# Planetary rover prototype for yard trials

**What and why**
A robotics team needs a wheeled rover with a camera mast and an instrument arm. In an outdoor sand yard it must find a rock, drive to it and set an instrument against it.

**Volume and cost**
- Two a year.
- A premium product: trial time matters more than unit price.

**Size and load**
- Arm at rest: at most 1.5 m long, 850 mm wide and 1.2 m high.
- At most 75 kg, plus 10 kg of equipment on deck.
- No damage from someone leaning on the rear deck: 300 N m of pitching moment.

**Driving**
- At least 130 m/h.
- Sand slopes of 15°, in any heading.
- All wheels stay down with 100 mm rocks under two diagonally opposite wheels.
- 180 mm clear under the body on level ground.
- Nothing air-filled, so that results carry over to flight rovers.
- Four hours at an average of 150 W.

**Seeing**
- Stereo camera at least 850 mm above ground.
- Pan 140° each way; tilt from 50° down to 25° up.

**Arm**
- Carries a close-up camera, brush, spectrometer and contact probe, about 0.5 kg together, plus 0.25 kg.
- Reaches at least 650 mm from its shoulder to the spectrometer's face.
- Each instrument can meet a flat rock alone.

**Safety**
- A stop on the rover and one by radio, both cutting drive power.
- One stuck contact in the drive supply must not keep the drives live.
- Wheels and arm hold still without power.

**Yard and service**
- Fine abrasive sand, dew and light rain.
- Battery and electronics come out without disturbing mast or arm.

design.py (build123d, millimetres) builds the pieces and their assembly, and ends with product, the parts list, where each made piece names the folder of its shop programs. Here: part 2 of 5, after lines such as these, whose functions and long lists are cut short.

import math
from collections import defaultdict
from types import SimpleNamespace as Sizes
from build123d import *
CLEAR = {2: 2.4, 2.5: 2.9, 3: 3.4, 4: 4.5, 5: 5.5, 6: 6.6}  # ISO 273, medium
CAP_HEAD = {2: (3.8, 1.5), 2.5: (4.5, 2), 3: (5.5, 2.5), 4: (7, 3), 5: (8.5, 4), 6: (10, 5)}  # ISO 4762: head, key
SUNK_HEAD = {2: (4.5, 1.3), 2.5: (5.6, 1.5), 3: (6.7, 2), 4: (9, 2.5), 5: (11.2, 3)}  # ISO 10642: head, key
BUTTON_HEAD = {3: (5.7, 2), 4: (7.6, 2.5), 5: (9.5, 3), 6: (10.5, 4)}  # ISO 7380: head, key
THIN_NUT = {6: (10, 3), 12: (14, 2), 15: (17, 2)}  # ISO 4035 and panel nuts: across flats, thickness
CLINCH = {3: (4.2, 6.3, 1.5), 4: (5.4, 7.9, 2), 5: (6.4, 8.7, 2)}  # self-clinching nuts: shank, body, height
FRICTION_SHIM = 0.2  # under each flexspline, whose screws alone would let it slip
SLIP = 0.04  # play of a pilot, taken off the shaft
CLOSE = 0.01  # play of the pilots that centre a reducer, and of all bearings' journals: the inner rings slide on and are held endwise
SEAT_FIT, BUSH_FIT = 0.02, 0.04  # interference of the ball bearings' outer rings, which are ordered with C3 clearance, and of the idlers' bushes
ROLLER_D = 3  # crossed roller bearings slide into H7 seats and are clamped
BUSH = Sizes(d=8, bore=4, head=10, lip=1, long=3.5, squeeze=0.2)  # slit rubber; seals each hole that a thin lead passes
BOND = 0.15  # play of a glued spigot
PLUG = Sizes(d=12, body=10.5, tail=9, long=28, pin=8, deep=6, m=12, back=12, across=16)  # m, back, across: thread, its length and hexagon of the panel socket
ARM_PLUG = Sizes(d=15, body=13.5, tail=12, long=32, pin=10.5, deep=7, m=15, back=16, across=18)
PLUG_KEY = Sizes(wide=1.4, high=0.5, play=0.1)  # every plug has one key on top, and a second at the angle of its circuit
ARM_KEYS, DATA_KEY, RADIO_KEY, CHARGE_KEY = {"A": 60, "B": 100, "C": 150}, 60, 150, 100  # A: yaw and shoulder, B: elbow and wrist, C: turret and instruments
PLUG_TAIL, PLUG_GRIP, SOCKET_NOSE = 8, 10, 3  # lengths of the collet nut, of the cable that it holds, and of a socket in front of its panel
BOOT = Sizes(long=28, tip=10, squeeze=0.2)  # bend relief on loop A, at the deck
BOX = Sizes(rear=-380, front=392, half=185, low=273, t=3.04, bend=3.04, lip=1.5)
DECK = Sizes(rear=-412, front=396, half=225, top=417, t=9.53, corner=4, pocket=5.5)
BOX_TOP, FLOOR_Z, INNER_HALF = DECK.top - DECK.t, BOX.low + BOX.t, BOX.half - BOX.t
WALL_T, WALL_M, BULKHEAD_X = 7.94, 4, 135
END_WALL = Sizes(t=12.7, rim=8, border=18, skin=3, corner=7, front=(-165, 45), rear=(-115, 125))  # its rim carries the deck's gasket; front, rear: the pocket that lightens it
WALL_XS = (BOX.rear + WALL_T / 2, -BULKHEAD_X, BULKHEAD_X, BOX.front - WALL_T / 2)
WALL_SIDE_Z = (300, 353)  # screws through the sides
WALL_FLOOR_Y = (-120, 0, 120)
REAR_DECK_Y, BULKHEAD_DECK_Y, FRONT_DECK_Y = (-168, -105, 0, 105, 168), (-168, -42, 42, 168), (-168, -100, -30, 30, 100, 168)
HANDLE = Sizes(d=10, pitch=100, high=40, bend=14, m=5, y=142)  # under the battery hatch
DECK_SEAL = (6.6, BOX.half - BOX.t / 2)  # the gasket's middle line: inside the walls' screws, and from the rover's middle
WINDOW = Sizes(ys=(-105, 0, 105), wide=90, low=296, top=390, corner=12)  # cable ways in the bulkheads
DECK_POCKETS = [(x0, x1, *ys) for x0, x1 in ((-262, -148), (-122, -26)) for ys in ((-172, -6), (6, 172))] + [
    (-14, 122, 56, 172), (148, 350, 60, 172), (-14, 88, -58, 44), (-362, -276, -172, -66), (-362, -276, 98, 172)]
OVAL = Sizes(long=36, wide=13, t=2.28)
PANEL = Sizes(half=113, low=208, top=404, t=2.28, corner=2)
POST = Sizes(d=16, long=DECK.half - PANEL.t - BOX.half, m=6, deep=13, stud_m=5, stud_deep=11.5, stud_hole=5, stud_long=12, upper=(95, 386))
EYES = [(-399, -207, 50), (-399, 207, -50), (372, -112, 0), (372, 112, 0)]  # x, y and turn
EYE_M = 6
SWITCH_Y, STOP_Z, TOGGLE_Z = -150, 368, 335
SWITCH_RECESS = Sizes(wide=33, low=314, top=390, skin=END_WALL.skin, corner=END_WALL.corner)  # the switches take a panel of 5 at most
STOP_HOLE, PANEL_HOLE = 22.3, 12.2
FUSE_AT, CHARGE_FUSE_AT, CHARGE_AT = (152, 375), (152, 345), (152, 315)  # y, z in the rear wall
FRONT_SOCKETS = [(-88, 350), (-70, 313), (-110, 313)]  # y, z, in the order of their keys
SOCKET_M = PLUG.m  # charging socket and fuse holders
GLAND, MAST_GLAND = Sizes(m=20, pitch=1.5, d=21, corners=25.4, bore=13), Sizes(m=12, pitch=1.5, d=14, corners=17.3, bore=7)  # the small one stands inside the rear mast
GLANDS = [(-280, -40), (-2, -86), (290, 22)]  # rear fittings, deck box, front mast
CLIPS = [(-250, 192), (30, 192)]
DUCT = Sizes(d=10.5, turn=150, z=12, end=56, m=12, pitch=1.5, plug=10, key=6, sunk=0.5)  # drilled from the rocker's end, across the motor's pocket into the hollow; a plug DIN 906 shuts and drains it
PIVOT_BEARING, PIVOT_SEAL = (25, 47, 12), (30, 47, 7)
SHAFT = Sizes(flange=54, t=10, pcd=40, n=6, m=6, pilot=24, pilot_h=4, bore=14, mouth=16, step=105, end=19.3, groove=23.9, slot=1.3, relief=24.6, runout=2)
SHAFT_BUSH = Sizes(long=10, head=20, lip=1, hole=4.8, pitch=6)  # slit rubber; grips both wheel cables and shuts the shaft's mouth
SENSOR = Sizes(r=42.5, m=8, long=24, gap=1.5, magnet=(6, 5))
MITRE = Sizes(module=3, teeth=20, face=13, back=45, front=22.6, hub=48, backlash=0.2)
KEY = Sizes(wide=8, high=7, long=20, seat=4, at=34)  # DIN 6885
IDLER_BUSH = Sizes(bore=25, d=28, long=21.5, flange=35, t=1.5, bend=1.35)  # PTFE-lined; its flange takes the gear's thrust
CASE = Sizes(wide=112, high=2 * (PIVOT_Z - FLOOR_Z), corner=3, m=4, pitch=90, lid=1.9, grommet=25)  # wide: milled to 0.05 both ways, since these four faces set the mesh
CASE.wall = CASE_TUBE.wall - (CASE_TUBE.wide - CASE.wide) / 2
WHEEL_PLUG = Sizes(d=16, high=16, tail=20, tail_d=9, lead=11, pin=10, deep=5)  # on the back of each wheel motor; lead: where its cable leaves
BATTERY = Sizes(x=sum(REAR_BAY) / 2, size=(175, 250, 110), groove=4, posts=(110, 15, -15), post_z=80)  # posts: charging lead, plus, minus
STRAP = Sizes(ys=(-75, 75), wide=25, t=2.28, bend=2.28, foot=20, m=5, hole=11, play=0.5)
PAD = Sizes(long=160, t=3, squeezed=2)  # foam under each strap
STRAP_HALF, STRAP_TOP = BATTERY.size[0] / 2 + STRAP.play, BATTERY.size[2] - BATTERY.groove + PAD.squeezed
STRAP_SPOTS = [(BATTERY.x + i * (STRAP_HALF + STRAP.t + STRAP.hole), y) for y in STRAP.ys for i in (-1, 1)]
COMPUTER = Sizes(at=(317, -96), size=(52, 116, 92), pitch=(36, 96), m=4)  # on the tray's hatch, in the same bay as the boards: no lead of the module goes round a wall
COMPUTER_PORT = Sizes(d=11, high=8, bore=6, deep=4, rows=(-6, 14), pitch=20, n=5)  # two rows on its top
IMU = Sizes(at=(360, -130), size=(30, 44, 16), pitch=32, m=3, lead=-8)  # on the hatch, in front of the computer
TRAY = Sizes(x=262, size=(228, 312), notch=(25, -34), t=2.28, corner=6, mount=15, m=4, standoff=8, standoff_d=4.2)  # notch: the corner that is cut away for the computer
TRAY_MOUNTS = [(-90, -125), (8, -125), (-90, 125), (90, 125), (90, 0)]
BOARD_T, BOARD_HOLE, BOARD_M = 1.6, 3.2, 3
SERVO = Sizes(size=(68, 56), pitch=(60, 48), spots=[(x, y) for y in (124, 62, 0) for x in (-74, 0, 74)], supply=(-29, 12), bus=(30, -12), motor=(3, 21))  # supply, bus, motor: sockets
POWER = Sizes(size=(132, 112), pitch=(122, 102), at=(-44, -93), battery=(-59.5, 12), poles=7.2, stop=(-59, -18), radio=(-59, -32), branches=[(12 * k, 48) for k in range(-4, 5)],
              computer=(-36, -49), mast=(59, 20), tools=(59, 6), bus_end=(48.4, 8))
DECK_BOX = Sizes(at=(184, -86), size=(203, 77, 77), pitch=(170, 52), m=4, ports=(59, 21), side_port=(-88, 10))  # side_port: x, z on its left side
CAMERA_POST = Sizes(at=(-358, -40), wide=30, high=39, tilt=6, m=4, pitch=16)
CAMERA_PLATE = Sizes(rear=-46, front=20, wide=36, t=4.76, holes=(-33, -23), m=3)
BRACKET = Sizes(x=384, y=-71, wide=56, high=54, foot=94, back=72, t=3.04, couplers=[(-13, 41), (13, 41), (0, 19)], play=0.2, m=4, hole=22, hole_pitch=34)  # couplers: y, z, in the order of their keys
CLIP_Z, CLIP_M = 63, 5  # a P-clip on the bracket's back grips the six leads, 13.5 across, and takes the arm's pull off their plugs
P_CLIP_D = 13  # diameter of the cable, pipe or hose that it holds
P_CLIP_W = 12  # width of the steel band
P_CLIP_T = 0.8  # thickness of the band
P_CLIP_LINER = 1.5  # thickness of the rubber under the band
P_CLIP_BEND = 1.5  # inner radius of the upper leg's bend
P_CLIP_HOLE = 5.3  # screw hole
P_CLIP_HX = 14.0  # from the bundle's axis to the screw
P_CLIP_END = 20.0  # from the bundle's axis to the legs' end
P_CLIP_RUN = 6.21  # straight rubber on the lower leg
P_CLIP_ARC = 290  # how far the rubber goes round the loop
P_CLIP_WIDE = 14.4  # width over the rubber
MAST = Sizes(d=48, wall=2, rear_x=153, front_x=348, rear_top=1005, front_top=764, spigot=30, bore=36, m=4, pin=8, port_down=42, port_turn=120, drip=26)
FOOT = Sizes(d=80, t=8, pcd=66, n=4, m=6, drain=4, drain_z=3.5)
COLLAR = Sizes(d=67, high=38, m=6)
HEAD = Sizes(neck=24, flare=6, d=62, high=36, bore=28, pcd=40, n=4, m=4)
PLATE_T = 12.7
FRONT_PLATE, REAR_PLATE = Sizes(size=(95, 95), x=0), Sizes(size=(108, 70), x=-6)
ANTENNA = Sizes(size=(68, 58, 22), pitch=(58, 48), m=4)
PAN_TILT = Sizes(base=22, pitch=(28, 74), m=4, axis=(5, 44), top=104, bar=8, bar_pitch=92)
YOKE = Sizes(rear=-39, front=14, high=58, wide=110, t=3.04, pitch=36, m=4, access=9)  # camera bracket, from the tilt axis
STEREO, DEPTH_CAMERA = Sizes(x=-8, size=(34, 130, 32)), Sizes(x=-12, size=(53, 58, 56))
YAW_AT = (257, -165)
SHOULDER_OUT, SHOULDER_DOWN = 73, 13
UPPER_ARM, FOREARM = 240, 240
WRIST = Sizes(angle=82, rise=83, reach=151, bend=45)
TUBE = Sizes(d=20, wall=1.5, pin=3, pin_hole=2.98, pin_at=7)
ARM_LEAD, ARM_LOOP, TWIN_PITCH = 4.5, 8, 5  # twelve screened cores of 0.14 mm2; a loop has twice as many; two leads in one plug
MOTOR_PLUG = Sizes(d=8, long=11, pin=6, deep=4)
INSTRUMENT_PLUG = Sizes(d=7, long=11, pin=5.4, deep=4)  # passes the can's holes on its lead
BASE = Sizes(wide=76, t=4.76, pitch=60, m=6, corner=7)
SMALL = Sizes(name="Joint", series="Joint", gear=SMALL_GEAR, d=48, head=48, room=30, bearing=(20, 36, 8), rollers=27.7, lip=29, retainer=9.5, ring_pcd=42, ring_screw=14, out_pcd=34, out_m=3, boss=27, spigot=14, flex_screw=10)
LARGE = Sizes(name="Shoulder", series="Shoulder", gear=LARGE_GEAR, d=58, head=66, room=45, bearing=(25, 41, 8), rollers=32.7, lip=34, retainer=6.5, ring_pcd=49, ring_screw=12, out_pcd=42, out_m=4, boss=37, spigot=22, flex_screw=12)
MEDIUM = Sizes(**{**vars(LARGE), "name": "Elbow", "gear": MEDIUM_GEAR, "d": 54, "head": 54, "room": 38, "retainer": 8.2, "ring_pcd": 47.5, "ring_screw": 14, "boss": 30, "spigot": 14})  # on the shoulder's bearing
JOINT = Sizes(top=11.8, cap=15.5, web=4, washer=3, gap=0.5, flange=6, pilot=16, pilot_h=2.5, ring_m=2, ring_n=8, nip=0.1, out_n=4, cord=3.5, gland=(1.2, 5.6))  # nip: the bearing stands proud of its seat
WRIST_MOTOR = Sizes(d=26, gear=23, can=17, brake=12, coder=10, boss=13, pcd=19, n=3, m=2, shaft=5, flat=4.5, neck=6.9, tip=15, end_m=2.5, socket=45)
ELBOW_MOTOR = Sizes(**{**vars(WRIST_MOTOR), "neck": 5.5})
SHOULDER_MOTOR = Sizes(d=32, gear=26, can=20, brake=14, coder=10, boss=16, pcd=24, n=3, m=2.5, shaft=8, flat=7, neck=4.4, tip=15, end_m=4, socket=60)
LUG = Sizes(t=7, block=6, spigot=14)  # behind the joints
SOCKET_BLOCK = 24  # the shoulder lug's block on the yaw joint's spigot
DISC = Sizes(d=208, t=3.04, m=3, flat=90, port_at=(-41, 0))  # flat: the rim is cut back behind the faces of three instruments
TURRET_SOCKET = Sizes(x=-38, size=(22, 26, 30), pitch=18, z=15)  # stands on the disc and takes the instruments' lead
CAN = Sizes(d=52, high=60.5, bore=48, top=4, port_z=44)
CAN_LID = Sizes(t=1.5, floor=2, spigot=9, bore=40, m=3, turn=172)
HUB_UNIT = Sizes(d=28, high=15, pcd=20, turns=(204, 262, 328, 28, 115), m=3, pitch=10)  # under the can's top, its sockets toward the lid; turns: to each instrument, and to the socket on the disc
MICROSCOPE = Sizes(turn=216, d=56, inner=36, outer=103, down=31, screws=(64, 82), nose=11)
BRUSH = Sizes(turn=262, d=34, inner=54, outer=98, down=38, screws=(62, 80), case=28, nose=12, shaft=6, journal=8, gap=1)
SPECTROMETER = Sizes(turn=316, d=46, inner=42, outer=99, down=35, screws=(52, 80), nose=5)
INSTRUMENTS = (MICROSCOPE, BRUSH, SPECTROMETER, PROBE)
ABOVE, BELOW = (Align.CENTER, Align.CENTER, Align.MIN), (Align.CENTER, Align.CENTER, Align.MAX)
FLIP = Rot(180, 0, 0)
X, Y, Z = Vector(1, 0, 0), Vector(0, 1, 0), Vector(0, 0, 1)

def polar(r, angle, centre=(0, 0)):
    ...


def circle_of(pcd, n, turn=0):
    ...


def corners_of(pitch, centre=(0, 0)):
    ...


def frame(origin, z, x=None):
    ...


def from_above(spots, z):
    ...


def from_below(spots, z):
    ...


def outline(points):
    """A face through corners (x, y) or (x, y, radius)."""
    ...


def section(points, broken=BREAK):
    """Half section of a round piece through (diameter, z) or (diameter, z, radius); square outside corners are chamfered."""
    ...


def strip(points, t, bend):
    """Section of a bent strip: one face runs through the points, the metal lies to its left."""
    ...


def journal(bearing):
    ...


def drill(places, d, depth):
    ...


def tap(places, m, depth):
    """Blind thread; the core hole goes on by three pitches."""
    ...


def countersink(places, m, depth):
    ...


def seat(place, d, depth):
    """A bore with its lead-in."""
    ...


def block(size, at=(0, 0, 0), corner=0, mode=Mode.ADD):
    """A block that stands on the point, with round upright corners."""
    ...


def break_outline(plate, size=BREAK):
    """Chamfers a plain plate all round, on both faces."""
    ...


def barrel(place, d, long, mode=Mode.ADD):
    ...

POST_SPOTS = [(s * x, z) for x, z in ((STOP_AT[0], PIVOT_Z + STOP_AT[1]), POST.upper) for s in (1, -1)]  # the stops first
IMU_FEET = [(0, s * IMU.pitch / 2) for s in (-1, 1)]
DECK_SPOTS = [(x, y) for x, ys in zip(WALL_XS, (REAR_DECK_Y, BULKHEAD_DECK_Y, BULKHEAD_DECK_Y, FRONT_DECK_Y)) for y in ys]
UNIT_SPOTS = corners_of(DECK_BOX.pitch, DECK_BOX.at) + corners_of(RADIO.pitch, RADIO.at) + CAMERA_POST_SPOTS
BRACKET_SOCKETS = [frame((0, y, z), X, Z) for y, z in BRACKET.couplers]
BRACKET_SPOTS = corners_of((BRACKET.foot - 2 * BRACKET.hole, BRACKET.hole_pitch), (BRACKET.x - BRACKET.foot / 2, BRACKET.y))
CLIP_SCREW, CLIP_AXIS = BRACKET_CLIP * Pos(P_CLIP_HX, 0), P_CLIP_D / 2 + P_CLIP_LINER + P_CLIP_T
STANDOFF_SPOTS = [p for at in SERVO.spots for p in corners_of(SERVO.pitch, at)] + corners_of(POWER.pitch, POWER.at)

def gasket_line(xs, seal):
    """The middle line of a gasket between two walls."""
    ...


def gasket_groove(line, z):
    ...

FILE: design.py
def cross_wall(deck_ys, t, corner):
    """The plate that end walls and bulkheads share: x across the rover, y up, threads in its edges."""
    extrude(outline([(-INNER_HALF, BOX_TOP), (-INNER_HALF, FLOOR_Z, corner), (INNER_HALF, FLOOR_Z, corner), (INNER_HALF, BOX_TOP)]), t)
    tap([frame((s * INNER_HALF, z, WALL_T / 2), X * s) for s in (-1, 1) for z in WALL_SIDE_Z], WALL_M, 10.5)
    tap([frame((y, FLOOR_Z, WALL_T / 2), -Y) for y in WALL_FLOOR_Y], WALL_M, 10.5)
    tap([frame((y, BOX_TOP, WALL_T / 2), Y) for y in deck_ys], WALL_M, 12)


def make_bulkhead():
    w = WINDOW
    with BuildPart() as bulkhead:
        cross_wall(BULKHEAD_DECK_Y, WALL_T, BOX.bend + 1)
        for y in w.ys:
            block((w.wide, w.top - w.low, WALL_T), (y, (w.top + w.low) / 2, 0), w.corner, Mode.SUBTRACT)
    return bulkhead.part


def end_wall(deck_ys, pocket):
    """Its outer face lies on z = 0, and its corners follow the tub's bends."""
    e, high, middle = END_WALL, BOX_TOP - FLOOR_Z, (BOX_TOP + FLOOR_Z) / 2
    cross_wall(deck_ys, e.t, BOX.bend)
    block((2 * (INNER_HALF - e.rim), high - 2 * e.rim, e.t), (0, middle, WALL_T), e.corner, Mode.SUBTRACT)
    block((pocket[1] - pocket[0], high - 2 * e.border, e.t), (sum(pocket) / 2, middle, e.skin), e.corner, Mode.SUBTRACT)


def make_front_wall():
    with BuildPart() as wall:
        end_wall(FRONT_DECK_Y, END_WALL.front)
        drill(from_above([(-y, z) for y, z in FRONT_SOCKETS], WALL_T), ARM_PLUG.m, WALL_T)
    return wall.part


def make_rear_wall():
    r = SWITCH_RECESS
    with BuildPart() as wall:
        end_wall(REAR_DECK_Y, END_WALL.rear)
        block((r.wide, r.top - r.low, WALL_T), (SWITCH_Y, (r.top + r.low) / 2, r.skin), r.corner, Mode.SUBTRACT)
        drill([Pos(SWITCH_Y, STOP_Z, WALL_T)], STOP_HOLE, WALL_T)
        drill([Pos(SWITCH_Y, TOGGLE_Z, WALL_T)], PANEL_HOLE, WALL_T)
        drill(from_above([FUSE_AT, CHARGE_FUSE_AT, CHARGE_AT], WALL_T), SOCKET_M, WALL_T)
    return wall.part


def make_oval_washer():
    with BuildPart() as washer:
        with BuildSketch():
            SlotOverall(OVAL.long, OVAL.wide)
            Circle(CLEAR[WALL_M] / 2, mode=Mode.SUBTRACT)
        extrude(amount=OVAL.t)
    return washer.part


def make_side_panel():
    p = PANEL
    with BuildPart() as panel:
        block((2 * p.half, p.top - p.low, p.t), (0, (p.top + p.low) / 2, 0), p.corner)
        drill(from_above(POST_SPOTS, p.t), POST.stud_hole, p.t)
    return panel.part


def make_deck():
    d = DECK
    feet = [(x + dx, dy) for x in (MAST.rear_x, MAST.front_x) for dx, dy in circle_of(FOOT.pcd, FOOT.n, 45)]
    with BuildPart() as deck:
        block((d.front - d.rear, 2 * d.half, d.t), ((d.front + d.rear) / 2, 0, 0), d.corner)
        break_outline(deck)
        for x0, x1, y0, y1 in DECK_POCKETS:
            block((x1 - x0, y1 - y0, d.pocket), ((x0 + x1) / 2, (y0 + y1) / 2, 0), 12, Mode.SUBTRACT)
        countersink(from_above(DECK_SPOTS, d.t), WALL_M, d.t)
        drill(from_above(feet + corners_of((BASE.pitch, BASE.pitch), YAW_AT) + [eye[:2] for eye in EYES], d.t), FOOT.m, d.t)
        drill(from_above(BRACKET_SPOTS + CLIPS, d.t), BRACKET.m, d.t)
        drill(from_above(UNIT_SPOTS, d.t), CLEAR[DECK_BOX.m], d.t)
        drill(from_above(GLANDS, d.t), GLAND.m, d.t)
        drill([Pos(MAST.rear_x, 0, d.t)], MAST_GLAND.m, d.t)
        gasket_groove(gasket_line(WALL_XS, DECK_SEAL), 0)
    return deck.part


def make_tray():
    (w, h), (nx, ny) = (side / 2 for side in TRAY.size), TRAY.notch
    with BuildPart() as tray:
        extrude(outline([(x, y, TRAY.corner) for x, y in ((-w, -h), (nx, -h), (nx, ny), (w, ny), (w, h), (-w, h))]), TRAY.t)
        drill(from_above(TRAY_MOUNTS, TRAY.t), CLEAR[TRAY.m], TRAY.t)
        drill(from_above(STANDOFF_SPOTS, TRAY.t), TRAY.standoff_d, TRAY.t)
    return tray.part


def make_battery_strap():
    s, half, top = STRAP, STRAP_HALF, STRAP_TOP
    with BuildPart() as strap:
        extrude(Plane.XZ * strip([(-half - s.foot, 0), (-half, 0), (-half, top), (half, top), (half, 0), (half + s.foot, 0)], s.t, s.bend), s.wide / 2, both=True)
        drill(from_above([(x - BATTERY.x, 0) for x, _ in STRAP_SPOTS[:2]], s.t), CLEAR[s.m], s.t)
    return strap.part


def bare_board(board):
    with BuildPart() as bare:
        block((*board.size, BOARD_T), corner=2)
        drill(from_above(corners_of(board.pitch), BOARD_T), BOARD_HOLE, BOARD_T)
    return bare.part


def make_servo_board():
    return bare_board(SERVO)


def make_power_board():
    return bare_board(POWER)


def make_socket_bracket():
    b = BRACKET
    with BuildPart() as bracket:
        extrude(Plane.XZ * strip([(-b.foot, b.back), (-b.foot, 0), (0, 0), (0, b.high)], b.t, b.t), b.wide / 2, both=True)
        drill(from_above([(x - b.x, y - b.y) for x, y in BRACKET_SPOTS], b.t), CLEAR[b.m], b.t)
        drill(BRACKET_SOCKETS, ARM_PLUG.m + b.play, b.t)
        drill([CLIP_SCREW], CLINCH[CLIP_M][0], b.t)
    return bracket.part


CAMERA_SLOPE = Pos(0, 0, CAMERA_POST.high) * Rot(0, -CAMERA_POST.tilt, 0)
POST_PAIR = [(0, s * CAMERA_POST.pitch / 2) for s in (-1, 1)]


def make_camera_post():
    p = CAMERA_POST
    with BuildPart() as post:
        Box(p.wide, p.wide, 2 * p.high, align=ABOVE)
        split(bisect_by=Plane(CAMERA_SLOPE), keep=Keep.BOTTOM)
        tap(from_below(POST_PAIR, 0) + [CAMERA_SLOPE * at for at in from_above(POST_PAIR, 0)], p.m, 9)
    return post.part


def make_camera_plate():
    p = CAMERA_PLATE
    with BuildPart() as plate:
        block((p.front - p.rear, p.wide, p.t), ((p.front + p.rear) / 2, 0, 0), 3)
        countersink(from_above(POST_PAIR, p.t), CAMERA_POST.m, p.t)
        drill(from_above([(x, 0) for x in p.holes], p.t), CLEAR[p.m], p.t)
    return plate.part


# ================================================================ masts
MAST_SPIGOT = MAST.d - 2 * MAST.wall - BOND
MAST_START = DECK.top + FOOT.t
HEAD_SPOTS = circle_of(HEAD.pcd, HEAD.n, 45)


def mast_pin(z, d=MAST.d):
    return frame((0, -d / 2, z), -Y)


MAST_PORT = Rot(0, 0, MAST.port_turn - 90) * mast_pin(MAST.rear_top - MAST_START - MAST.port_down)


def make_mast_foot():
    with BuildPart() as foot:
        revolve(section([(MAST.bore, 0), (FOOT.d, 0), (FOOT.d, FOOT.t), (MAST_SPIGOT, FOOT.t), (MAST_SPIGOT, FOOT.t + MAST.spigot), (MAST.bore, FOOT.t + MAST.spigot)]), Axis.Z)
        drill(from_above(circle_of(FOOT.pcd, FOOT.n, 45), FOOT.t), CLEAR[FOOT.m], FOOT.t)
        drill([mast_pin(FOOT.t + MAST.pin)], MAST.m, MAST.d / 4)
        drill([frame((0, FOOT.d / 2, FOOT.drain_z), Y)], FOOT.drain, FOOT.d / 2)
    return foot.part


def mast_tube(top, port=None):
    long = top - MAST_START
    with BuildPart() as tube:
        Cylinder(MAST.d / 2, long, align=ABOVE)
        Hole(MAST.d / 2 - MAST.wall)
        drill([mast_pin(MAST.pin), mast_pin(long - MAST.pin)], CLEAR[MAST.m], MAST.d / 4)
        if port:
            drill([port], BUSH.d, MAST.d / 4)
    return tube.part


def make_rear_mast():
    return mast_tube(MAST.rear_top, MAST_PORT)


def make_front_mast():
    return mast_tube(MAST.front_top)


def make_mast_collar():
    c, socket = COLLAR, MAST.d - 2 * MAST.wall
    with BuildPart() as collar:
        revolve(section([(MAST.bore, -MAST.spigot), (MAST_SPIGOT, -MAST.spigot), (MAST_SPIGOT, 0), (c.d, 0), (c.d, c.high), (socket, c.high),
                         (socket, c.high - MAST.spigot - 1), (MAST.bore, c.high - MAST.spigot - 1)]), Axis.Z)
        drill([mast_pin(-MAST.pin)], MAST.m, MAST.d / 4)
        drill([mast_pin(c.high - MAST.pin, c.d)], c.m, c.d / 4)
    return collar.part


def make_mast_head():
    h = HEAD
    with BuildPart() as head:
        revolve(section([(h.bore, -MAST.spigot), (MAST_SPIGOT, -MAST.spigot), (MAST_SPIGOT, 0), (MAST.d, 0), (MAST.d, h.neck), (h.d, h.neck + h.flare), (h.d, h.high), (h.bore, h.high)]), Axis.Z)
        tap(from_above(HEAD_SPOTS, h.high), h.m, 9)
        drill([mast_pin(-MAST.pin)], MAST.m, MAST.d / 4)
    return head.part


def mast_plate(plate, unit):
    with BuildPart() as top:
        block((*plate.size, PLATE_T), (plate.x, 0, 0), 3)
        countersink(from_above(HEAD_SPOTS, PLATE_T), HEAD.m, PLATE_T)
        drill(from_above(corners_of(unit.pitch), PLATE_T), CLEAR[unit.m], PLATE_T)
    return top.part


def make_front_plate():
    return mast_plate(FRONT_PLATE, PAN_TILT)


def make_rear_plate():
    return mast_plate(REAR_PLATE, ANTENNA)


BAR_SPOTS = [(-4, s * PAN_TILT.bar_pitch / 2) for s in (-1, 1)]
DEPTH_SPOTS = [(DEPTH_CAMERA.x, s * YOKE.pitch / 2) for s in (-1, 1)]


def make_camera_bracket():
    y = YOKE
    with BuildPart() as bracket:
        extrude(Plane.XZ * strip([(y.front, y.high), (y.rear, y.high), (y.rear, 0), (y.front - 3, 0)], y.t, y.t), y.wide / 2, both=True)
        drill(from_above(BAR_SPOTS, y.t) + from_above(DEPTH_SPOTS, y.high), CLEAR[y.m], y.t)
        drill(from_above(DEPTH_SPOTS, y.t), y.access, y.t)  # for the driver
    return bracket.part


# ================================================================ arm
SPIGOT_D = TUBE.d - 2 * TUBE.wall - BOND


def levels(j):
    """Faces of a joint: the cup's end, both faces of the bearing, and the output face."""
    cup = j.gear.p + j.gear.w - j.gear.long
    seat_top = cup - FRICTION_SHIM - JOINT.washer
    low = seat_top - j.bearing[2]
    return cup, seat_top, low, low - j.retainer - JOINT.gap - JOINT.flange


def ring_spots(j):
    return circle_of(j.ring_pcd, JOINT.ring_n, 180 / JOINT.ring_n)


def out_spots(j):
    return circle_of(j.out_pcd, JOINT.out_n, 45)


def link_spigot(x, z, long):
    """The stub that a link's tube is glued and pinned on."""
    revolve(frame((x, 0, z), X) * section([(0, 0), (SPIGOT_D, 0, 0), (SPIGOT_D, long), (0, long)]), Axis((0, 0, z), X))
    drill([Pos(x + TUBE.pin_at, 0, z + TUBE.d / 2)], TUBE.pin_hole, TUBE.d)


def joint_housing(j):
    g, (cup, seat_top, low, _) = j.gear, levels(j)
    mouth = low + JOINT.nip
    with BuildPart() as housing:
        barrel(Pos(0, 0, mouth), j.d, JOINT.top - mouth)
        with BuildSketch(Plane.XY.offset(-TUBE.d / 2)) as boss:
            Circle(j.head / 2)
            Rectangle(j.boss, TUBE.d, align=(Align.MIN, Align.CENTER))
            fillet(boss.vertices().filter_by(lambda v: 0 < v.X < j.boss - 1), 7)
        extrude(amount=JOINT.top + TUBE.d / 2)
        link_spigot(j.boss, 0, j.spigot)
        seat(Pos(0, 0, JOINT.top), g.od, JOINT.top)
        drill([Pos()], j.room, 1.5 - cup)
        drill([Pos()], j.lip, -low)
        seat(Pos(0, 0, mouth) * FLIP, j.bearing[1], seat_top - mouth)
        tap(from_above(circle_of(g.pcd, g.n, 30), 0), g.m, 5.5)
        tap(from_below(ring_spots(j), mouth), JOINT.ring_m, 6.2)
    return housing.part


def joint_cap(j, motor):
    g, d, under = j.gear, j.gear.od - CLOSE, JOINT.cap - JOINT.web
    with BuildPart() as cap:
        revolve(section([(motor.boss, under), (j.room - 1, under), (j.room - 1, g.w), (d, g.w), (d, JOINT.top + 0.2), (j.head, JOINT.top + 0.2), (j.head, JOINT.cap), (motor.boss, JOINT.cap)], 0.3), Axis.Z)
        drill(from_above(circle_of(g.pcd, g.n, 30), JOINT.cap), CLEAR[g.m], JOINT.cap)
        countersink(from_below(circle_of(motor.pcd, motor.n), under), motor.m, JOINT.web)
    return cap.part


def dust_gland(j):
    """The dust ring's groove in a joint's shaft: land, root, and both walls."""
    return j.lip - 2.4, j.lip - 6, *(levels(j)[3] + JOINT.flange + z for z in JOINT.gland)


def joint_shaft(j):
    # Its end is faced to suit the bearing, so that the washer nips the inner ring by 0.03
    g, (cup, seat_top, low, face), d, (land, root, z0, z1) = j.gear, levels(j), journal(j.bearing), dust_gland(j)
    end = seat_top - FRICTION_SHIM
    with BuildPart() as shaft:
        revolve(section([(0, face - JOINT.pilot_h), (JOINT.pilot - SLIP, face - JOINT.pilot_h), (JOINT.pilot - SLIP, face), (j.d - 2, face), (j.d - 2, face + JOINT.flange),
                         (land, face + JOINT.flange), (land, z0), (root, z0), (root, z1), (land, z1), (land, low), (d, low), (d, end),
                         (g.bore - CLOSE, end), (g.bore - CLOSE, cup + 2), (0, cup + 2)], 0.3), Axis.Z)
        drill(from_below(out_spots(j), face), j.out_m, JOINT.flange)
        tap(from_above(circle_of(g.bpcd, g.bn), end), g.bm, 2 * g.bm + 1.5)
    return shaft.part


def joint_retainer(j):
    """Clamps the bearing's split outer ring; the dust ring runs in its bore."""
    with BuildPart() as ring:
        revolve(section([(j.lip, 0), (j.d, 0), (j.d, j.retainer), (j.lip, j.retainer)], 0.3), Axis.Z)
        countersink(from_below(ring_spots(j), 0), JOINT.ring_m, j.retainer)
    return ring.part


def joint_washer(j):
    """Clamps the bearing's inner ring, under the flexspline's screws."""
    g, d = j.gear, j.bearing[0] + 3
    with BuildPart() as washer:
        revolve(section([(g.bore, 0), (d, 0), (d, JOINT.washer), (g.bore, JOINT.washer)], 0.3), Axis.Z)
        drill(from_above(circle_of(g.bpcd, g.bn), JOINT.washer), CLEAR[g.bm], JOINT.washer)
    return washer.part


def make_joint_housing():
    return joint_housing(SMALL)


def make_joint_cap():
    return joint_cap(SMALL, WRIST_MOTOR)


def make_joint_shaft():
    return joint_shaft(SMALL)


def make_joint_retainer():
    return joint_retainer(SMALL)


def make_joint_washer():
    return joint_washer(SMALL)


def make_elbow_housing():
    return joint_housing(MEDIUM)


def make_elbow_cap():
    return joint_cap(MEDIUM, ELBOW_MOTOR)


def make_elbow_shaft():
    return joint_shaft(MEDIUM)


def make_elbow_retainer():
    return joint_retainer(MEDIUM)


def make_elbow_washer():
    return joint_washer(MEDIUM)


def make_shoulder_housing():
    return joint_housing(LARGE)


def make_shoulder_cap():
    return joint_cap(LARGE, SHOULDER_MOTOR)


def make_shoulder_shaft():
    return joint_shaft(LARGE)


def make_shoulder_retainer():
    return joint_retainer(LARGE)


def make_shoulder_washer():
    return joint_washer(LARGE)


def lug_boss(j):
    return j.d / 2 + LUG.block


def joint_lug(j):
    """Bolts to a joint's output face, which lies on z = 0; its spigot points along x."""
    boss = lug_boss(j)
    with BuildPart() as lug:
        with BuildSketch(Plane.XY.offset(-LUG.t)) as plan:
            Circle(j.d / 2)
            Rectangle(boss, TUBE.d, align=(Align.MIN, Align.CENTER))
            fillet(plan.vertices().filter_by(lambda v: 0 < v.X < boss - 1), 5)
        extrude(amount=TUBE.d)
        barrel(Pos(), j.d + 1, TUBE.d, Mode.SUBTRACT)
        with BuildSketch():  # the block ends square, where it would run out thin
            Rectangle(2 * boss, 2 * j.d)
            Rectangle(boss, TUBE.d, align=(Align.MIN, Align.CENTER), mode=Mode.SUBTRACT)
        extrude(amount=TUBE.d, mode=Mode.SUBTRACT)
        link_spigot(boss, TUBE.d / 2 - LUG.t, LUG.spigot)
        seat(Pos(), JOINT.pilot, LUG.t)
        drill(from_above(out_spots(j), 0), CLEAR[j.out_m], LUG.t)
    return lug.part


def make_link_lug():
    return joint_lug(SMALL)


def make_elbow_lug():
    return joint_lug(MEDIUM)


SOCKET_AT = Vector(SMALL.boss - SHOULDER_OUT, SHOULDER_DOWN, SOCKET_BLOCK / 2 - LUG.t)


def make_shoulder_lug():
    """Joins the yaw joint's spigot to the shoulder's output face, which lies on z = 0."""
    j, s = LARGE, SOCKET_AT
    with BuildPart() as lug:
        with BuildSketch(Plane.XY.offset(-LUG.t)) as plan:
            Circle(j.d / 2)
            with Locations((s.X, s.Y)):
                Rectangle(-s.X, SOCKET_BLOCK, align=(Align.MIN, Align.CENTER))
            fillet(plan.vertices().filter_by(lambda v: s.X + 1 < v.X < 0), 5)
        extrude(amount=LUG.t)
        with BuildSketch():
            with Locations((s.X, s.Y)):
                Rectangle(-s.X - 18, SOCKET_BLOCK, align=(Align.MIN, Align.CENTER))
            Circle(j.d / 2 + 0.5, mode=Mode.SUBTRACT)
        extrude(amount=SOCKET_BLOCK - LUG.t)
        seat(frame(s, -X), TUBE.d - 2 * TUBE.wall, SMALL.spigot + 0.5)
        drill([frame(s + Vector(TUBE.pin_at, SOCKET_BLOCK / 2, 0), Y)], TUBE.pin_hole, SOCKET_BLOCK)
        seat(Pos(), JOINT.pilot, LUG.t)
        drill(from_above(out_spots(j), 0), CLEAR[j.out_m], LUG.t)
    return lug.part


def link_tube(long):
    """Along x, with a pin at each end."""
    with BuildPart() as tube:
        barrel(frame((0, 0, 0), X), TUBE.d, long)
        barrel(frame((0, 0, 0), X), TUBE.d - 2 * TUBE.wall, long, Mode.SUBTRACT)
        drill(from_above([(TUBE.pin_at, 0), (long - TUBE.pin_at, 0)], TUBE.d / 2), TUBE.pin_hole, TUBE.d)
    return tube.part


UPPER_TUBE, FORE_TUBE = UPPER_ARM - LARGE.boss - lug_boss(MEDIUM), FOREARM - MEDIUM.boss - SMALL.boss
WRIST_UP = (WRIST.rise - WRIST.bend * (1 - math.cos(math.radians(WRIST.angle)))) / math.sin(math.radians(WRIST.angle))  # from the wrist's axis to the bend
WRIST_START, BEND_START = polar(lug_boss(SMALL), WRIST.angle), polar(WRIST_UP, WRIST.angle)
BEND_END = (BEND_START[0] + WRIST.bend * math.sin(math.radians(WRIST.angle)), WRIST.rise)
WRIST_END = (WRIST.reach - SMALL.boss, WRIST.rise)


def make_upper_arm():
    return link_tube(UPPER_TUBE)


def make_forearm():
    return link_tube(FORE_TUBE)


def make_wrist_tube():
    """The wrist's axis is z; x points forward."""
    with BuildPart() as tube:
        with BuildLine() as path:
            Line(WRIST_START, BEND_START)
            RadiusArc(BEND_START, BEND_END, WRIST.bend)
            Line(BEND_END, WRIST_END)
        with BuildSketch(Plane((*WRIST_START, 0), z_dir=(*polar(1, WRIST.angle), 0))):
            Circle(TUBE.d / 2)
            Circle(TUBE.d / 2 - TUBE.wall, mode=Mode.SUBTRACT)
        sweep(path=path.line)
        drill([Pos(*polar(lug_boss(SMALL) + TUBE.pin_at, WRIST.angle), TUBE.d / 2), frame((WRIST_END[0] - TUBE.pin_at, WRIST.rise + TUBE.d / 2, 0), Y)], TUBE.pin_hole, TUBE.d)
    return tube.part


def make_arm_base():
    with BuildPart() as base:
        block((BASE.wide, BASE.wide, BASE.t), corner=BASE.corner)
        drill([Pos(0, 0, BASE.t)], JOINT.pilot, BASE.t)
        countersink(from_below(out_spots(SMALL), 0), SMALL.out_m, BASE.t)
        drill(from_above(corners_of((BASE.pitch, BASE.pitch)), BASE.t), CLEAR[BASE.m], BASE.t)
    return base.part


SOCKET_FEET = [(TURRET_SOCKET.x, s * TURRET_SOCKET.pitch / 2) for s in (-1, 1)]


def make_turret_disc():
    with BuildPart() as disc:
        Cylinder(DISC.d / 2, DISC.t, align=ABOVE)
        Hole(JOINT.pilot / 2)
        with Locations(*[Rot(0, 0, i.turn) * Pos(DISC.flat, 0) for i in (MICROSCOPE, BRUSH, SPECTROMETER)]):
            Box(DISC.d, DISC.d, DISC.t, align=(Align.MIN, Align.CENTER, Align.MIN), mode=Mode.SUBTRACT)
        drill(from_above(out_spots(SMALL) + SOCKET_FEET + [polar(r, i.turn) for i in INSTRUMENTS for r in i.screws], DISC.t), CLEAR[DISC.m], DISC.t)
        drill([Pos(*DISC.port_at, DISC.t)], BUSH.d, DISC.t)
    return disc.part


CAN_PORTS = [frame((*polar(CAN.d / 2, a), -CAN.port_z), (*polar(1, a), 0)) for a in HUB_UNIT.turns]
HUB_SPOTS, HUB_SOCKETS = circle_of(HUB_UNIT.pitch, 2), from_below([polar(HUB_UNIT.pcd / 2, a) for a in HUB_UNIT.turns], -CAN.top - HUB_UNIT.high)
CAN_SCREWS = [frame((*spot, CAN_LID.spigot / 2 - CAN.high), (*spot, 0)) for spot in circle_of(CAN.d, 2, CAN_LID.turn)]
LID_FLOOR = CAN_LID.floor - CAN_LID.t - CAN.high


def make_junction_can():
    """Hangs under the turret's middle; the instruments' leads meet the arm's cable in it."""
    c = CAN
    with BuildPart() as can:
        revolve(section([(0, 0), (0, -c.top), (c.bore, -c.top), (c.bore, -c.high), (c.d, -c.high), (c.d, 0)]), Axis.Z)
        drill(from_above(out_spots(SMALL), 0), CLEAR[SMALL.out_m], c.top)
        countersink(from_above(HUB_SPOTS, 0), HUB_UNIT.m, c.top)
        drill(CAN_PORTS, BUSH.d, c.d / 8)
        drill(CAN_SCREWS, CLEAR[CAN_LID.m], c.d / 8)
    return can.part


def make_can_lid():
    c, spigot, rim = CAN_LID, CAN.bore - SLIP, -CAN.high
    with BuildPart() as lid:
        revolve(section([(0, rim - c.t), (CAN.d, rim - c.t), (CAN.d, rim), (spigot, rim), (spigot, rim + c.spigot), (c.bore, rim + c.spigot), (c.bore, LID_FLOOR), (0, LID_FLOOR)]), Axis.Z)
        drill(CAN_SCREWS, c.m, CAN.d / 6)
    return lid.part


# ================================================================ bought: fasteners, bearings, seals
def key_socket(z, across, depth):
    extrude(Pos(0, 0, z - depth) * outline(circle_of(across / math.cos(math.pi / 6), 6)), depth, mode=Mode.SUBTRACT)


def make_cap_screw(m, long):
    head, key = CAP_HEAD[m]
    with BuildPart() as screw:
        revolve(section([(0, -long), (0.76 * m, -long), (m, 0.12 * m - long), (m, 0), (head, 0), (head, 0.9 * m), (head - 0.2 * m, m), (0, m)], 0), Axis.Z)
        key_socket(m, key, 0.55 * m)
    return screw.part

def make_sunk_screw(m, long):
    head, key = SUNK_HEAD[m]
    with BuildPart() as screw:
        revolve(section([(0, -long), (0.8 * m, -long), (m, 0.1 * m - long), (m, (m - head) / 2), (head, 0), (0, 0)], 0), Axis.Z)
        key_socket(0, key, 0.44 * m)
    return screw.part


def make_button_screw(m, long):
    head, key = BUTTON_HEAD[m]
    with BuildPart() as screw:
        revolve(section([(0, -long), (0.76 * m, -long), (m, 0.12 * m - long), (m, 0), (head, 0), (head, 0.08 * m), (0.82 * head, 0.34 * m), (0.5 * head, 0.55 * m), (0, 0.55 * m)], 0), Axis.Z)
        key_socket(0.55 * m, key, 0.35 * m)
    return screw.part


def make_set_screw(m, long):
    with BuildPart() as screw:
        revolve(section([(0, -long), (0.76 * m, -long), (m, 0.12 * m - long), (m, 0), (0, 0)], 0), Axis.Z)
        key_socket(0, m / 2, 0.6 * m)
    return screw.part


def make_ring(bore, d, high, broken=0):
    """Washers, shims, pins, magnets, standoffs and the rings of bearings."""
    with BuildPart() as ring:
        revolve(section([(bore, 0), (d, 0), (d, high), (bore, high)], broken), Axis.Z)
    return ring.part


def make_inner_ring(bearing):
    bore, od, wide = bearing
    return make_ring(bore, bore + 0.32 * (od - bore), wide, 0.3)


def make_outer_ring(bearing):
    # Balls, cage and seals are one body with this ring
    bore, od, wide = bearing
    lip, near = od - 0.32 * (od - bore), bore + 0.32 * (od - bore) + 0.2
    with BuildPart() as ring:
        revolve(section([(lip, 0, 0), (od, 0), (od, wide), (lip, wide, 0), (lip, wide - 0.4), (near, wide - 0.4, 0), (near, 0.4, 0), (lip, 0.4)], 0.3), Axis.Z)
    return ring.part


def make_roller_inner_ring(j):
    # The row of crossed rollers is one ridge on this ring
    (bore, _, wide), p, h = j.bearing, j.rollers, 0.707 * ROLLER_D
    with BuildPart() as ring:
        revolve(section([(bore, 0), (p - 0.5, 0, 0), (p - 0.5, wide / 2 - h), (p, wide / 2 - h), (p + 2 * h, wide / 2, 0), (p, wide / 2 + h), (p - 0.5, wide / 2 + h), (p - 0.5, wide, 0), (bore, wide)]), Axis.Z)
    return ring.part


def make_roller_outer_ring(j):
    (_, od, wide), p, h, seam = j.bearing, j.rollers + 0.5, 0.707 * ROLLER_D, 0.16
    with BuildPart() as ring:
        revolve(section([(p, 0, 0), (od, 0), (od, wide / 2 - seam, 0), (od - 0.8, wide / 2 - seam), (od - 0.8, wide / 2 + seam), (od, wide / 2 + seam, 0), (od, wide), (p, wide, 0),
                         (p, wide / 2 + h), (p + 2 * h, wide / 2), (p, wide / 2 - h)]), Axis.Z)
    return ring.part


def make_lock_nut():
    with BuildPart() as nut:
        extrude(outline(circle_of(8 / math.cos(math.pi / 6), 6)), 4.7)
        barrel(Pos(), 7.2, 6.2)
        Hole(STRAP.m / 2)
    return nut.part


def make_thin_nut(m):
    across, t = THIN_NUT[m]
    with BuildPart() as nut:
        extrude(outline(circle_of(across / math.cos(math.pi / 6), 6)), t)
        Hole(m / 2)
    return nut.part


def make_clinch_nut(m):
    shank, d, high = CLINCH[m]
    with BuildPart() as nut:
        revolve(section([(m, -0.9), (shank, -0.9), (shank, 0), (d, 0), (d, high), (m, high)], 0), Axis.Z)
    return nut.part


def make_stud():
    # Its ribbed head lies flush in the panel
    return make_ring(0, POST.stud_m, POST.stud_long)


def make_o_ring(bore, cord):
    with BuildPart() as ring:
        Torus((bore + cord) / 2, cord / 2)
    return ring.part


def make_shaft_seal(seal):
    """DIN 3760 type AS, with a dust lip; its air side lies on z = 0."""
    # As fitted: when free, its rubber case is 0.3 larger and its lip 1 smaller
    d, od, w = seal
    h = od - d
    with BuildPart() as ring:
        revolve(section([(d + a * h, b * w) for a, b in ((0.93, 0), (1, 0.1), (1, 0.9), (0.93, 1), (0.76, 1), (0.72, 0.95), (0.72, 0.28))]
                        + [(d + 2 * a * w, b * w) for a, b in ((0.3, 0.28), (0.36, 0.6), (0.36, 0.88), (0.23, 0.95), (0, 0.72), (0.2, 0.28), (0, 0.06), (0.03, 0), (0.14, 0.08), (0.22, 0))], 0), Axis.Z)
    return ring.part


def make_circlip():
    inner = SHAFT.groove / 2
    with BuildPart() as clip:
        with BuildSketch():
            with Locations((0, 0.6)):
                Circle(inner + 2.4)
            with Locations((0, -inner - 1.2)):
                RectangleRounded(12.2, 5.4, 1)
            Circle(inner, mode=Mode.SUBTRACT)
            Rectangle(4.2, 2 * inner, align=(Align.CENTER, Align.MAX), mode=Mode.SUBTRACT)
            with Locations((-4.1, -inner - 1.8), (4.1, -inner - 1.8)):
                Circle(1, mode=Mode.SUBTRACT)
        extrude(amount=1.2)
    return clip.part


def make_key():
    with BuildPart() as key:
        with BuildSketch():
            SlotOverall(KEY.long, KEY.wide)
        extrude(amount=KEY.high)
    return key.part


def make_drain_plug():
    # Its thread tapers 1 in 16, and is set with sealant
    with BuildPart() as plug:
        revolve(section([(0, -DUCT.plug), (DUCT.m, -DUCT.plug), (DUCT.m, 0), (0, 0)], 0.9), Axis.Z)
        key_socket(0, DUCT.key, DUCT.plug / 2)
    return plug.part


def make_eye_bolt():
    with BuildPart() as bolt:
        revolve(section([(0, -13), (EYE_M - 1.2, -13), (EYE_M, -12.4), (EYE_M, 0), (20, 0), (20, 2.7), (4.5, 6), (0, 6)], 0), Axis.Z)
        with Locations(Location((0, 0, 18.5), (90, 0, 0))):
            Torus(14, 4)
    return bolt.part


def make_handle():
    """Its feet stand on z = 0, and it hangs below."""
    h, half, low = HANDLE, HANDLE.pitch / 2, HANDLE.d / 2 - HANDLE.high
    with BuildPart() as handle:
        with BuildLine(Plane.XZ) as path:
            FilletPolyline((-half, 0), (-half, low), (half, low), (half, 0), radius=h.bend)
        with BuildSketch(Plane.XY.shift_origin((-half, 0, 0))):
            Circle(h.d / 2)
        sweep(path=path.line)
        drill(from_above([(-half, 0), (half, 0)], 0), h.m, 2 * h.m)
    return handle.part


# ================================================================ bought: gearing and motors
def make_circular_spline(g):
    with BuildPart() as ring:  # its fine teeth are a smooth face
        revolve(section([(1.002 * g.pd, 0, 0), (g.od, 0), (g.od, g.w), (1.002 * g.pd, g.w, 0)], 0.01 * g.od), Axis.Z)
        drill(from_above(circle_of(g.pcd, g.n, 30), g.w), g.hole, g.w)
    return ring.part


def cup_boss(g):
    """Height of the flexspline's boss."""
    return 0.084 * g.pd


def make_flexspline(g):
    d, t, low = 0.993 * g.pd, 0.012 * g.pd, g.p + g.w - g.long
    with BuildPart() as cup:
        revolve(section([(g.bore, low), (g.boss, low), (g.boss, low + t / 2), (d - 8 * t, low + t / 2), (d - t, low + 4 * t), (d - t, -t), (d, 0), (d, g.w), (d - 3 * t, g.w),
                         (d - 3 * t, low + 4.5 * t), (d - 9 * t, low + 1.5 * t), (g.boss, low + 1.5 * t), (g.boss, low + cup_boss(g)), (g.bore, low + cup_boss(g))], 0), Axis.Z)
        drill(from_below(circle_of(g.bpcd, g.bn), low), g.bhole, cup_boss(g))
    return cup.part


def make_friction_shim(g):
    with BuildPart() as shim:
        Cylinder(g.shim / 2, FRICTION_SHIM, align=ABOVE)
        Hole(g.bore / 2)
        drill(from_above(circle_of(g.bpcd, g.bn), FRICTION_SHIM), g.bhole, FRICTION_SHIM)
    return shim.part


def make_wave_generator(g, motor):
    """Ordered with a flat in its hub, in place of set screws or a key; an Oldham coupling lets it find its own centre."""
    # Its ellipse, ball bearing and coupling are a round plug
    race, ball = 0.82 * g.pd, 0.056 * g.pd
    with BuildPart() as plug:
        revolve(section([(0, 0), (0.95 * g.pd, 0), (0.95 * g.pd, g.w - 0.3), (race + ball, g.w - 0.3), (race + ball, g.w - 1.3), (race - ball, g.w - 1.3), (race - ball, g.w - 0.3),
                         (g.hub, g.w - 0.3), (g.hub, g.w + g.p), (0, g.w + g.p)], 0), Axis.Z)
        with BuildSketch():
            Circle(motor.shaft / 2)
            with Locations((motor.flat, 0)):
                Rectangle(motor.shaft, motor.shaft, mode=Mode.SUBTRACT)
        extrude(amount=g.w + g.p, mode=Mode.SUBTRACT)
    return plug.part


def motor_length(m):
    return m.gear + m.can + m.brake + m.coder


def motor_socket(m):
    """On the side of an arm motor's encoder."""
    return frame((*polar(m.d / 2, m.socket), motor_length(m) - m.coder / 2 - 1), (*polar(1, m.socket), 0))


def make_gear_motor(m):
    """Planetary stage, brushless motor, brake and encoder in one case; the face lies on z = 0, the case above it."""
    seams = [m.gear, m.gear + m.can, m.gear + m.can + m.brake][: 2 + bool(m.brake)]
    with BuildPart() as case:
        revolve(section([(0, -2), (m.boss - CLOSE, -2), (m.boss - CLOSE, 0), (m.d, 0), *[p for z in seams for p in ((m.d, z - 0.4), (m.d - 0.8, z), (m.d, z + 0.4))],
                         (m.d, motor_length(m), 2), (0, motor_length(m))]), Axis.Z)
        drill(from_below(circle_of(m.pcd, m.n), 0), m.m, 2 * m.m + 1)
        drill([Pos(0, 0, -2) * FLIP], m.shaft + 0.1, 12)
        if m.socket is None:
            drill([Pos(0, 0, motor_length(m))], WHEEL_PLUG.pin, WHEEL_PLUG.deep + 1)
        else:
            drill([motor_socket(m)], MOTOR_PLUG.pin, MOTOR_PLUG.deep + 1)
    return case.part


def make_motor_shaft(m):
    with BuildPart() as shaft:
        revolve(section([(0, -m.tip), (m.shaft, -m.tip), (m.shaft, 9.9), (0, 9.9)], 0.3), Axis.Z)
        with Locations((m.flat, 0, -m.neck)):
            Box(m.shaft, m.shaft, m.tip, align=BELOW, mode=Mode.SUBTRACT)
        drill([Pos(0, 0, -m.tip) * FLIP], m.end_m, 9)
    return shaft.part


def make_mitre_gear(keyed):
    """Straight bevel gear of 45 degrees; the cones' apex is the origin, the hub lies toward +z."""
    g, pressure = MITRE, math.radians(20)
    cone = g.module * g.teeth / 2 / math.sin(math.pi / 4)  # also the radius of the back cone
    toe, involute = 1 - g.face / cone, lambda a: math.tan(a) - a
    base = cone * math.cos(pressure)
    half = lambda r: (math.pi * g.module / 2 - g.backlash / 2) / 2 / cone + involute(pressure) - involute(math.acos(min(base / r, 1)))
    radii = [cone + k * g.module for k in (-1.6, -0.8, -0.35, 0.1, 0.55, 1)]
    flank = [(r * math.cos(half(r)) - cone, r * math.sin(half(r))) for r in radii]
    heel = Plane((cone * math.sin(math.pi / 4), 0, cone * math.cos(math.pi / 4)), (1, 0, -1), (1, 0, 1))
    corners = [heel.from_local_coords(p) for p in [(x, -y) for x, y in flank] + flank[::-1]]
    root = heel.from_local_coords((-1.25 * g.module, 0))
    tooth = Solid.make_loft([Wire.make_polygon([p * k for p in corners]) for k in (toe + 0.004, 0.996)], True)
    with BuildPart() as gear:
        revolve(section([(0, g.front), (2 * root.X * toe - 1.5, g.front), (2 * root.X * toe, root.Z * toe), (2 * root.X, root.Z), (g.hub, root.Z + root.X - g.hub / 2), (g.hub, g.back), (0, g.back)]), Axis.Z)
        with PolarLocations(0, g.teeth):
            add(tooth)
        if keyed:
            Hole(PIVOT_BEARING[0] / 2)
            Box(KEY.wide, PIVOT_BEARING[0] / 2 + 3.3, 2 * g.back, align=(Align.CENTER, Align.MIN, Align.MIN), mode=Mode.SUBTRACT)
        else:
            with Locations((0, 0, g.back)):
                CounterSinkHole((IDLER_BUSH.d - BUSH_FIT) / 2, IDLER_BUSH.d / 2 + IDLER_BUSH.t, counter_sink_angle=90)
    return gear.part


def make_idler_bush():
    b = IDLER_BUSH
    with BuildPart() as bush:
        revolve(section([(b.bore, b.t - b.long), (b.d, b.t - b.long), (b.d, 0), (b.flange, 0), (b.flange, b.t), (b.bore, b.t, b.bend)], 0.2), Axis.Z)
    return bush.part


# ================================================================ bought: electrics, sensors, instruments
def cased_unit(size, spots, m, corner=3):
    """A unit's case, with threads in its underside."""
    block(size, corner=corner)
    drill(from_below(spots, 0), m, 2.5 * m)


def make_battery():
    b = BATTERY
    with BuildPart() as battery:
        Box(*b.size, align=ABOVE)
        fillet(battery.edges(), 4)
        for y in STRAP.ys:
            block((b.size[0], STRAP.wide + 2 * STRAP.play, b.groove), (0, y, b.size[2] - b.groove), mode=Mode.SUBTRACT)
        for y in b.posts:
            barrel(frame((b.size[0] / 2, y, b.post_z), X), 12, 6)
    return battery.part


def make_battery_pad():
    with BuildPart() as pad:
        Box(PAD.long, STRAP.wide, PAD.t, align=BELOW)
    return pad.part


def make_wheel_connector():
    """An angled plug; its lead leaves along x."""
    p = WHEEL_PLUG
    with BuildPart() as plug:
        revolve(section([(0, -p.deep), (p.pin, -p.deep), (p.pin, 0), (p.d, 0), (p.d, p.high), (0, p.high)]), Axis.Z)
        barrel(frame((0, 0, p.lead), X), p.tail_d, p.tail)
    return plug.part


def make_small_plug(p):
    with BuildPart() as plug:
        revolve(section([(0, -p.deep), (p.pin, -p.deep), (p.pin, 0), (p.d, 0), (p.d, p.long - 3), (p.pin, p.long), (0, p.long)]), Axis.Z)
    return plug.part


TURRET_PORT = frame((TURRET_SOCKET.x, TURRET_SOCKET.size[1] / 2, TURRET_SOCKET.z), Y)


def make_turret_socket():
    with BuildPart() as box:
        block(TURRET_SOCKET.size, (TURRET_SOCKET.x, 0, 0), 2)
        drill(from_below(SOCKET_FEET, 0), DISC.m, 7)
        drill([TURRET_PORT], INSTRUMENT_PLUG.pin, INSTRUMENT_PLUG.deep + 1)
    return box.part


COMPUTER_PORTS = [(x, (k - (COMPUTER_PORT.n - 1) / 2) * COMPUTER_PORT.pitch) for x in COMPUTER_PORT.rows for k in range(COMPUTER_PORT.n)]


def make_computer():
    # Its sockets are of several kinds; each is one body with its lead's plug
    c, p = COMPUTER, COMPUTER_PORT
    with BuildPart() as computer:
        cased_unit(c.size, corners_of(c.pitch), c.m)
        with Locations(*[(-c.size[0] / 2, y, 8) for y in range(-48, 49, 8)]):  # cooling fins
            Box(12, 4, c.size[2], align=ABOVE, mode=Mode.SUBTRACT)
        for at in from_above(COMPUTER_PORTS, c.size[2]):
            barrel(at, p.d, p.high)
        drill(from_above(COMPUTER_PORTS, c.size[2] + p.high), p.bore, p.deep)
    return computer.part


def make_inertial_unit():
    with BuildPart() as unit:
        cased_unit(IMU.size, IMU_FEET, IMU.m)
    return unit.part


def make_angle_sensor():
    return make_ring(0, SENSOR.m, SENSOR.long, 0.5)


def make_rubber_mount():
    with BuildPart() as mount:
        barrel(Pos(), TRAY.mount, TRAY.mount)
        drill([FLIP, Pos(0, 0, TRAY.mount)], TRAY.m, 4)
    return mount.part


def make_grommet():
    with BuildPart() as grommet:
        revolve(section([(19, -2), (31, -2), (31, 0), (CASE.grommet, 0), (CASE.grommet, CASE.lid), (31, CASE.lid), (31, CASE.lid + 2), (19, CASE.lid + 2)]), Axis.Z)
    return grommet.part


def make_cable_bush():
    b = BUSH
    with BuildPart() as bush:
        revolve(section([(b.bore, -b.long), (b.d + b.squeeze, -b.long), (b.d + b.squeeze, 0), (b.head, 0), (b.head, b.lip), (b.bore, b.lip)], 0.25), Axis.Z)
    return bush.part


def make_shaft_bush():
    b, d = SHAFT_BUSH, SHAFT.mouth + 2 * BUSH.squeeze
    with BuildPart() as bush:
        revolve(section([(0, -b.long), (d, -b.long), (d, 0), (b.head, 0), (b.head, b.lip), (0, b.lip)], 0.25), Axis.Z)
        drill(from_above(circle_of(b.pitch, 2), b.lip), b.hole, b.long + b.lip)
    return bush.part


def make_instrument_hub():
    h, low = HUB_UNIT, -CAN.top - HUB_UNIT.high
    with BuildPart() as hub:
        revolve(section([(0, low), (h.d, low), (h.d, -CAN.top), (0, -CAN.top)]), Axis.Z)
        drill(from_above(HUB_SPOTS, -CAN.top), h.m, 9.5)
        drill(HUB_SOCKETS, INSTRUMENT_PLUG.pin, INSTRUMENT_PLUG.deep + 1)
    return hub.part


def make_gland(g):
    # Its seal, which grips and relieves each lead, is an open bore
    with BuildPart() as gland:
        revolve(section([(0, -8), (g.m, -8), (g.m, 0), (g.d, 0, 0), (g.d, 19, 3), (0, 19)]), Axis.Z)
        for z, high in ((0, 4), (6, 7)):
            extrude(Pos(0, 0, z) * outline(circle_of(g.corners, 6)), high)
        drill([Pos(0, 0, 19)], g.bore, 27)
    return gland.part


def keyed_pin(p, key, play=0):
    """Section of a plug's pin with its two keys; with play, of the room for them."""
    k, r = PLUG_KEY, p.pin / 2
    rib = outline([(0, -k.wide / 2 - play), (r + k.high + play, -k.wide / 2 - play), (r + k.high + play, k.wide / 2 + play), (0, k.wide / 2 + play)])
    return Face(Wire.make_circle(r)) + rib + Rot(0, 0, key) * rib


def keyed_bores(places, p, key):
    for at in places:
        extrude(at * keyed_pin(p, key, PLUG_KEY.play), p.deep + 1, dir=-Plane(at).z_dir, mode=Mode.SUBTRACT)


def make_socket(p, key, coupler=False):
    """A coupler takes a plug at its back as well."""
    with BuildPart() as socket:
        revolve(section([(0, -p.back), (p.m, -p.back), (p.m, 0), (0, 0)]), Axis.Z)
        extrude(outline(circle_of(p.across / math.cos(math.pi / 6), 6)), SOCKET_NOSE)
        keyed_bores([Pos(0, 0, SOCKET_NOSE)] + [Pos(0, 0, -p.back) * FLIP] * coupler, p, key)
    return socket.part


def make_plug(p, key, lead, count=1):
    """Its collet and seal take one cable, or two side by side."""
    neck = p.long - PLUG_TAIL
    with BuildPart() as plug:
        revolve(section([(0, 0), (p.d, 0), (p.d, neck / 2), (p.body, neck / 2), (p.body, neck), (p.tail, neck), (p.tail, p.long), (0, p.long)]), Axis.Z)
        extrude(keyed_pin(p, key), p.deep, dir=-Z)
        drill(from_above(circle_of((count - 1) * TWIN_PITCH, count), p.long), lead, PLUG_GRIP)
    return plug.part


def make_charging_cap():
    p = PLUG
    with BuildPart() as cap:
        revolve(section([(0, 0), (p.d, 0), (p.d, PLUG_TAIL), (0, PLUG_TAIL)]), Axis.Z)
        extrude(keyed_pin(p, CHARGE_KEY), p.deep, dir=-Z)
    return cap.part


def make_bend_relief():
    p, b = ARM_PLUG, BOOT
    with BuildPart() as boot:
        revolve(section([(p.tail - b.squeeze, 0), (p.body, 0), (p.body, PLUG_TAIL + 2), (b.tip, b.long), (ARM_LOOP, b.long), (ARM_LOOP, PLUG_TAIL), (p.tail - b.squeeze, PLUG_TAIL)], 0), Axis.Z)
    return boot.part


def make_p_clip_band():
    r, b = P_CLIP_D / 2 + P_CLIP_LINER + P_CLIP_T / 2, P_CLIP_BEND + P_CLIP_T / 2  # to the middle of the band: the loop, the upper leg's bend
    zl, zu = r + P_CLIP_T / 2, 1.5 * P_CLIP_T + 0.2
    fall = math.asin((zl - zu - b) / (r + b))
    xb = (r + b) * math.cos(fall)
    deg = math.degrees(fall)
    with BuildPart() as band:
        with BuildLine(Plane.XZ) as path:
            Line((P_CLIP_END, P_CLIP_T / 2), (0, P_CLIP_T / 2))
            CenterArc((0, zl), r, -90, -270 - deg)
            CenterArc((xb, zu + b), b, 180 - deg, 90 + deg)
            Line((xb, zu), (P_CLIP_END, zu))
        with BuildSketch(Plane(origin=(P_CLIP_END, 0, P_CLIP_T / 2), x_dir=(0, 1, 0), z_dir=(-1, 0, 0))):
            Rectangle(P_CLIP_W, P_CLIP_T)
        sweep(path=path.line)
        with Locations((P_CLIP_HX, 0)):
            Cylinder(P_CLIP_HOLE / 2, 10, mode=Mode.SUBTRACT)
        fillet(band.edges().filter_by(Axis.Z).group_by(Axis.X)[-1], 0.4 * P_CLIP_W)  # the legs' rounded ends
    return band.part


def make_p_clip_liner():
    r = P_CLIP_D / 2 + P_CLIP_LINER  # the band's inside
    zl = r + P_CLIP_T
    with BuildPart() as liner:
        with BuildSketch(Plane.YZ) as channel:  # a channel that grips the band's edges
            with Locations((0, (P_CLIP_T + P_CLIP_LINER - 0.8) / 2)):
                Rectangle(P_CLIP_WIDE, P_CLIP_T + P_CLIP_LINER + 0.8)
            with Locations((0, P_CLIP_T / 2)):
                Rectangle(P_CLIP_W + 0.1, P_CLIP_T + 0.1, mode=Mode.SUBTRACT)
            with Locations((0, -0.5)):
                Rectangle(P_CLIP_W - 4, 1.2, mode=Mode.SUBTRACT)
        extrude(amount=P_CLIP_RUN)
        revolve(channel.sketch, axis=Axis((0, 0, zl), (0, 1, 0)), revolution_arc=P_CLIP_ARC)
        split(bisect_by=Plane.XY)  # the screw presses the lips flat on the face below
    return liner.part
